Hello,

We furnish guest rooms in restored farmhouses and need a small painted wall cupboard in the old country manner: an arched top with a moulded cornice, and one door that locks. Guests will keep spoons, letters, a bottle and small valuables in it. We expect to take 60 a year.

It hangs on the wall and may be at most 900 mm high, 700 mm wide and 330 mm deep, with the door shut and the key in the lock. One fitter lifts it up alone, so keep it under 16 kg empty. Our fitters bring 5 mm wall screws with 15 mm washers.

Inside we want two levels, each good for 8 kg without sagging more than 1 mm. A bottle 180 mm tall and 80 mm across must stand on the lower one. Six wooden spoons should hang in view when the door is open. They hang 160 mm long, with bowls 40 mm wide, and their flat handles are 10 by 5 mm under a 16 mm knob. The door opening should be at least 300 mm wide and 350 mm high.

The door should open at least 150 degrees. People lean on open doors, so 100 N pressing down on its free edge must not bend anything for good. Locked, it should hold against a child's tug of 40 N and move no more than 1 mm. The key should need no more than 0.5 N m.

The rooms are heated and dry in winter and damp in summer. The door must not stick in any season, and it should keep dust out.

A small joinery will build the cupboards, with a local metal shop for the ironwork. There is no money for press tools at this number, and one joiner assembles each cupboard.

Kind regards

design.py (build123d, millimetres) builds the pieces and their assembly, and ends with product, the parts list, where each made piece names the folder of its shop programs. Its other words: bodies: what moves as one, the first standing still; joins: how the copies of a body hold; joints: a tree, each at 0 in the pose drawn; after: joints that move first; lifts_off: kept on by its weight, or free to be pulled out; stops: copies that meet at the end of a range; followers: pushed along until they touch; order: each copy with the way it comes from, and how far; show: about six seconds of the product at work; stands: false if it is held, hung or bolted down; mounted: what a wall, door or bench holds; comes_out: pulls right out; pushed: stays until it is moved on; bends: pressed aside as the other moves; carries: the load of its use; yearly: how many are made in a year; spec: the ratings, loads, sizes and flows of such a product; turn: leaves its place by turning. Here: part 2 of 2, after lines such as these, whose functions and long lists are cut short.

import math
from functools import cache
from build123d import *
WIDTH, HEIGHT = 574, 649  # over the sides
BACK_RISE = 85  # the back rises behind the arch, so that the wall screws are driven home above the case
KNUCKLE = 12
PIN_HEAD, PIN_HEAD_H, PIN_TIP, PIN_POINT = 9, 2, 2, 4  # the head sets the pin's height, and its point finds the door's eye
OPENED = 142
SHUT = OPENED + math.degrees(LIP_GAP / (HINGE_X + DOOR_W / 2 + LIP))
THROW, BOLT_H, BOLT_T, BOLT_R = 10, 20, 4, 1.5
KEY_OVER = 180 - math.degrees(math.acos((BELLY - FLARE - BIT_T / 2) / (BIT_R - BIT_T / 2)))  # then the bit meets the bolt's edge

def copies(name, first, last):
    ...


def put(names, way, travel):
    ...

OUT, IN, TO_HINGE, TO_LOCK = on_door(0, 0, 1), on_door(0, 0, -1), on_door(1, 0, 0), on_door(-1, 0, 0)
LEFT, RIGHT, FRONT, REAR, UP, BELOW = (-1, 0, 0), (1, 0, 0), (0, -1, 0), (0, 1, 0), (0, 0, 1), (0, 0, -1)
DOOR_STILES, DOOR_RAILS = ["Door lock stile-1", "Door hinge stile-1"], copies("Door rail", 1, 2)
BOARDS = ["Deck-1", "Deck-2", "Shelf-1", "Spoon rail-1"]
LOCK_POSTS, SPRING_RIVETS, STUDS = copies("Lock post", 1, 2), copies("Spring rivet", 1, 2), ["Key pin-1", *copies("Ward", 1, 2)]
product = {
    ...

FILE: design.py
    "stops": [
        {"joint": "door", "at": -SHUT, "between": ["Door lock stile-1", "Stile left-1"]},
        {"joint": "door", "at": 180 - OPENED, "between": ["Door hinge stile-1", "Hinge frame leaf-1"]},
        *[{"joint": "bolt", "at": at, "between": ["Bolt-1", "Lock post-1"]} for at in (0, THROW)],
        *[{"joint": "key.turn", "at": at, "between": ["Key-1", "Bolt-1"]} for at in (-360 - KEY_OVER, KEY_OVER)],
        {"joint": "tumbler", "at": 0, "between": ["Tumbler lug-1", "Bolt-1"]},
    ],

    "followers": [
        {"joint": "tumbler", "between": ["Tumbler-1", "Key-1"], "toward": -1},
        {"joint": "bolt", "between": ["Bolt-1", "Key-1"], "pushed": True},
    ],
    "bends": [["Lock spring-1", "Tumbler-1"]],
    "order": [
        {"put": ["Side left-1"]}, put(BOARDS, RIGHT, 30), put("Side right-1", RIGHT, 30),
        put(copies("Dowel", 15, 18), LEFT, 40), put(copies("Dowel", 19, 22), RIGHT, 40),
        put("Back left-1", UP, HEIGHT + 10), put("Back right-1", UP, HEIGHT + BACK_RISE + 10), put(copies("Long screw", 5, 16), REAR, 40),
        {"group": "frame", "steps": [{"put": ["Stile left-1"]}, put(["Head board-1", "Bottom rail-1"], RIGHT, 40), put("Stile right-1", RIGHT, 40),
                                     put(copies("Peg", 1, 8), REAR, 30)]},
        put(copies("Dowel", 1, 6), FRONT, 30), put("@frame", FRONT, 40), put(copies("Dowel", 7, 14), FRONT, 30),
        put(["Base front-1", "Cornice-1"], FRONT, 40), put("Keystone-1", FRONT, 50),
        put(["Base return left-1", "Cornice return left-1"], LEFT, 40), put(copies("Brad", 1, 4), LEFT, 50),
        put(["Base return right-1", "Cornice return right-1"], RIGHT, 40), put(copies("Brad", 5, 8), RIGHT, 50),
        *[{"group": f"hinge {k}", "steps": [{"put": [f"Hinge frame leaf-{k}"]}, put(f"Hinge pin-{k}", BELOW, 35)]} for k in (1, 2)],
        put("@hinge 1", FRONT, 20), put("@hinge 2", FRONT, 20), put(copies("Screw", 1, 6), FRONT, 30),
        {"group": "tumbler", "steps": [{"put": ["Tumbler-1"]}, put("Tumbler lug-1", IN, 10)]},
        {"group": "lock", "steps": [{"put": ["Lock case-1"]}, put(STUDS, OUT, 20), put("Lock spring-1", OUT, 20), put(SPRING_RIVETS, UP, 10),
                                    put("Bolt-1", TO_LOCK, 80), put(LOCK_POSTS, OUT, 20), put("@tumbler", OUT, 20), put("Lock cover-1", OUT, 20)]},
        {"group": "door", "steps": [{"put": ["Door hinge stile-1"]}, put(DOOR_RAILS, TO_LOCK, 40), put("Door panel-1", TO_LOCK, 270),
                                    put("Door lock stile-1", TO_LOCK, 40), put(copies("Peg", 9, 16) + copies("Panel pin", 1, 2), OUT, 30),
                                    put("@lock", IN, 20), put(copies("Long screw", 1, 4), IN, 40),
                                    put(["Keyhole plate-1", *copies("Hinge door leaf", 1, 2)], OUT, 20), put(copies("Screw", 7, 14), OUT, 30)]},
        {"put": ["@door"], "path": [[0, 0, KNUCKLE + PIN_POINT + 2], [0, -60, 0]]}, put("Key-1", OUT, 45),
    ],
    "show": [{"move": {"key.turn": -390}, "seconds": 1.2}, {"move": {"door": -SHUT}, "seconds": 1.5}, {"move": {"key.turn": 0}, "seconds": 1},
             {"move": {"key.turn": -390}, "seconds": 1}, {"move": {"door": 0}, "seconds": 1.5}],
    "stands": False, "mounted": ["Back left-1", "Back right-1"],  # screwed to the wall; the fitter brings screws that suit it
    "carries": [{"on": ["Shelf-1"], "newtons": 100}, {"on": ["Deck-1"], "newtons": 100}],
    "spec": {"grams": 14000, "size": [None, None, 787],
             "work": [{"drive": "key.turn", "by": "finger", "out": "bolt", "travel": THROW, "newtons": 10}]},
}
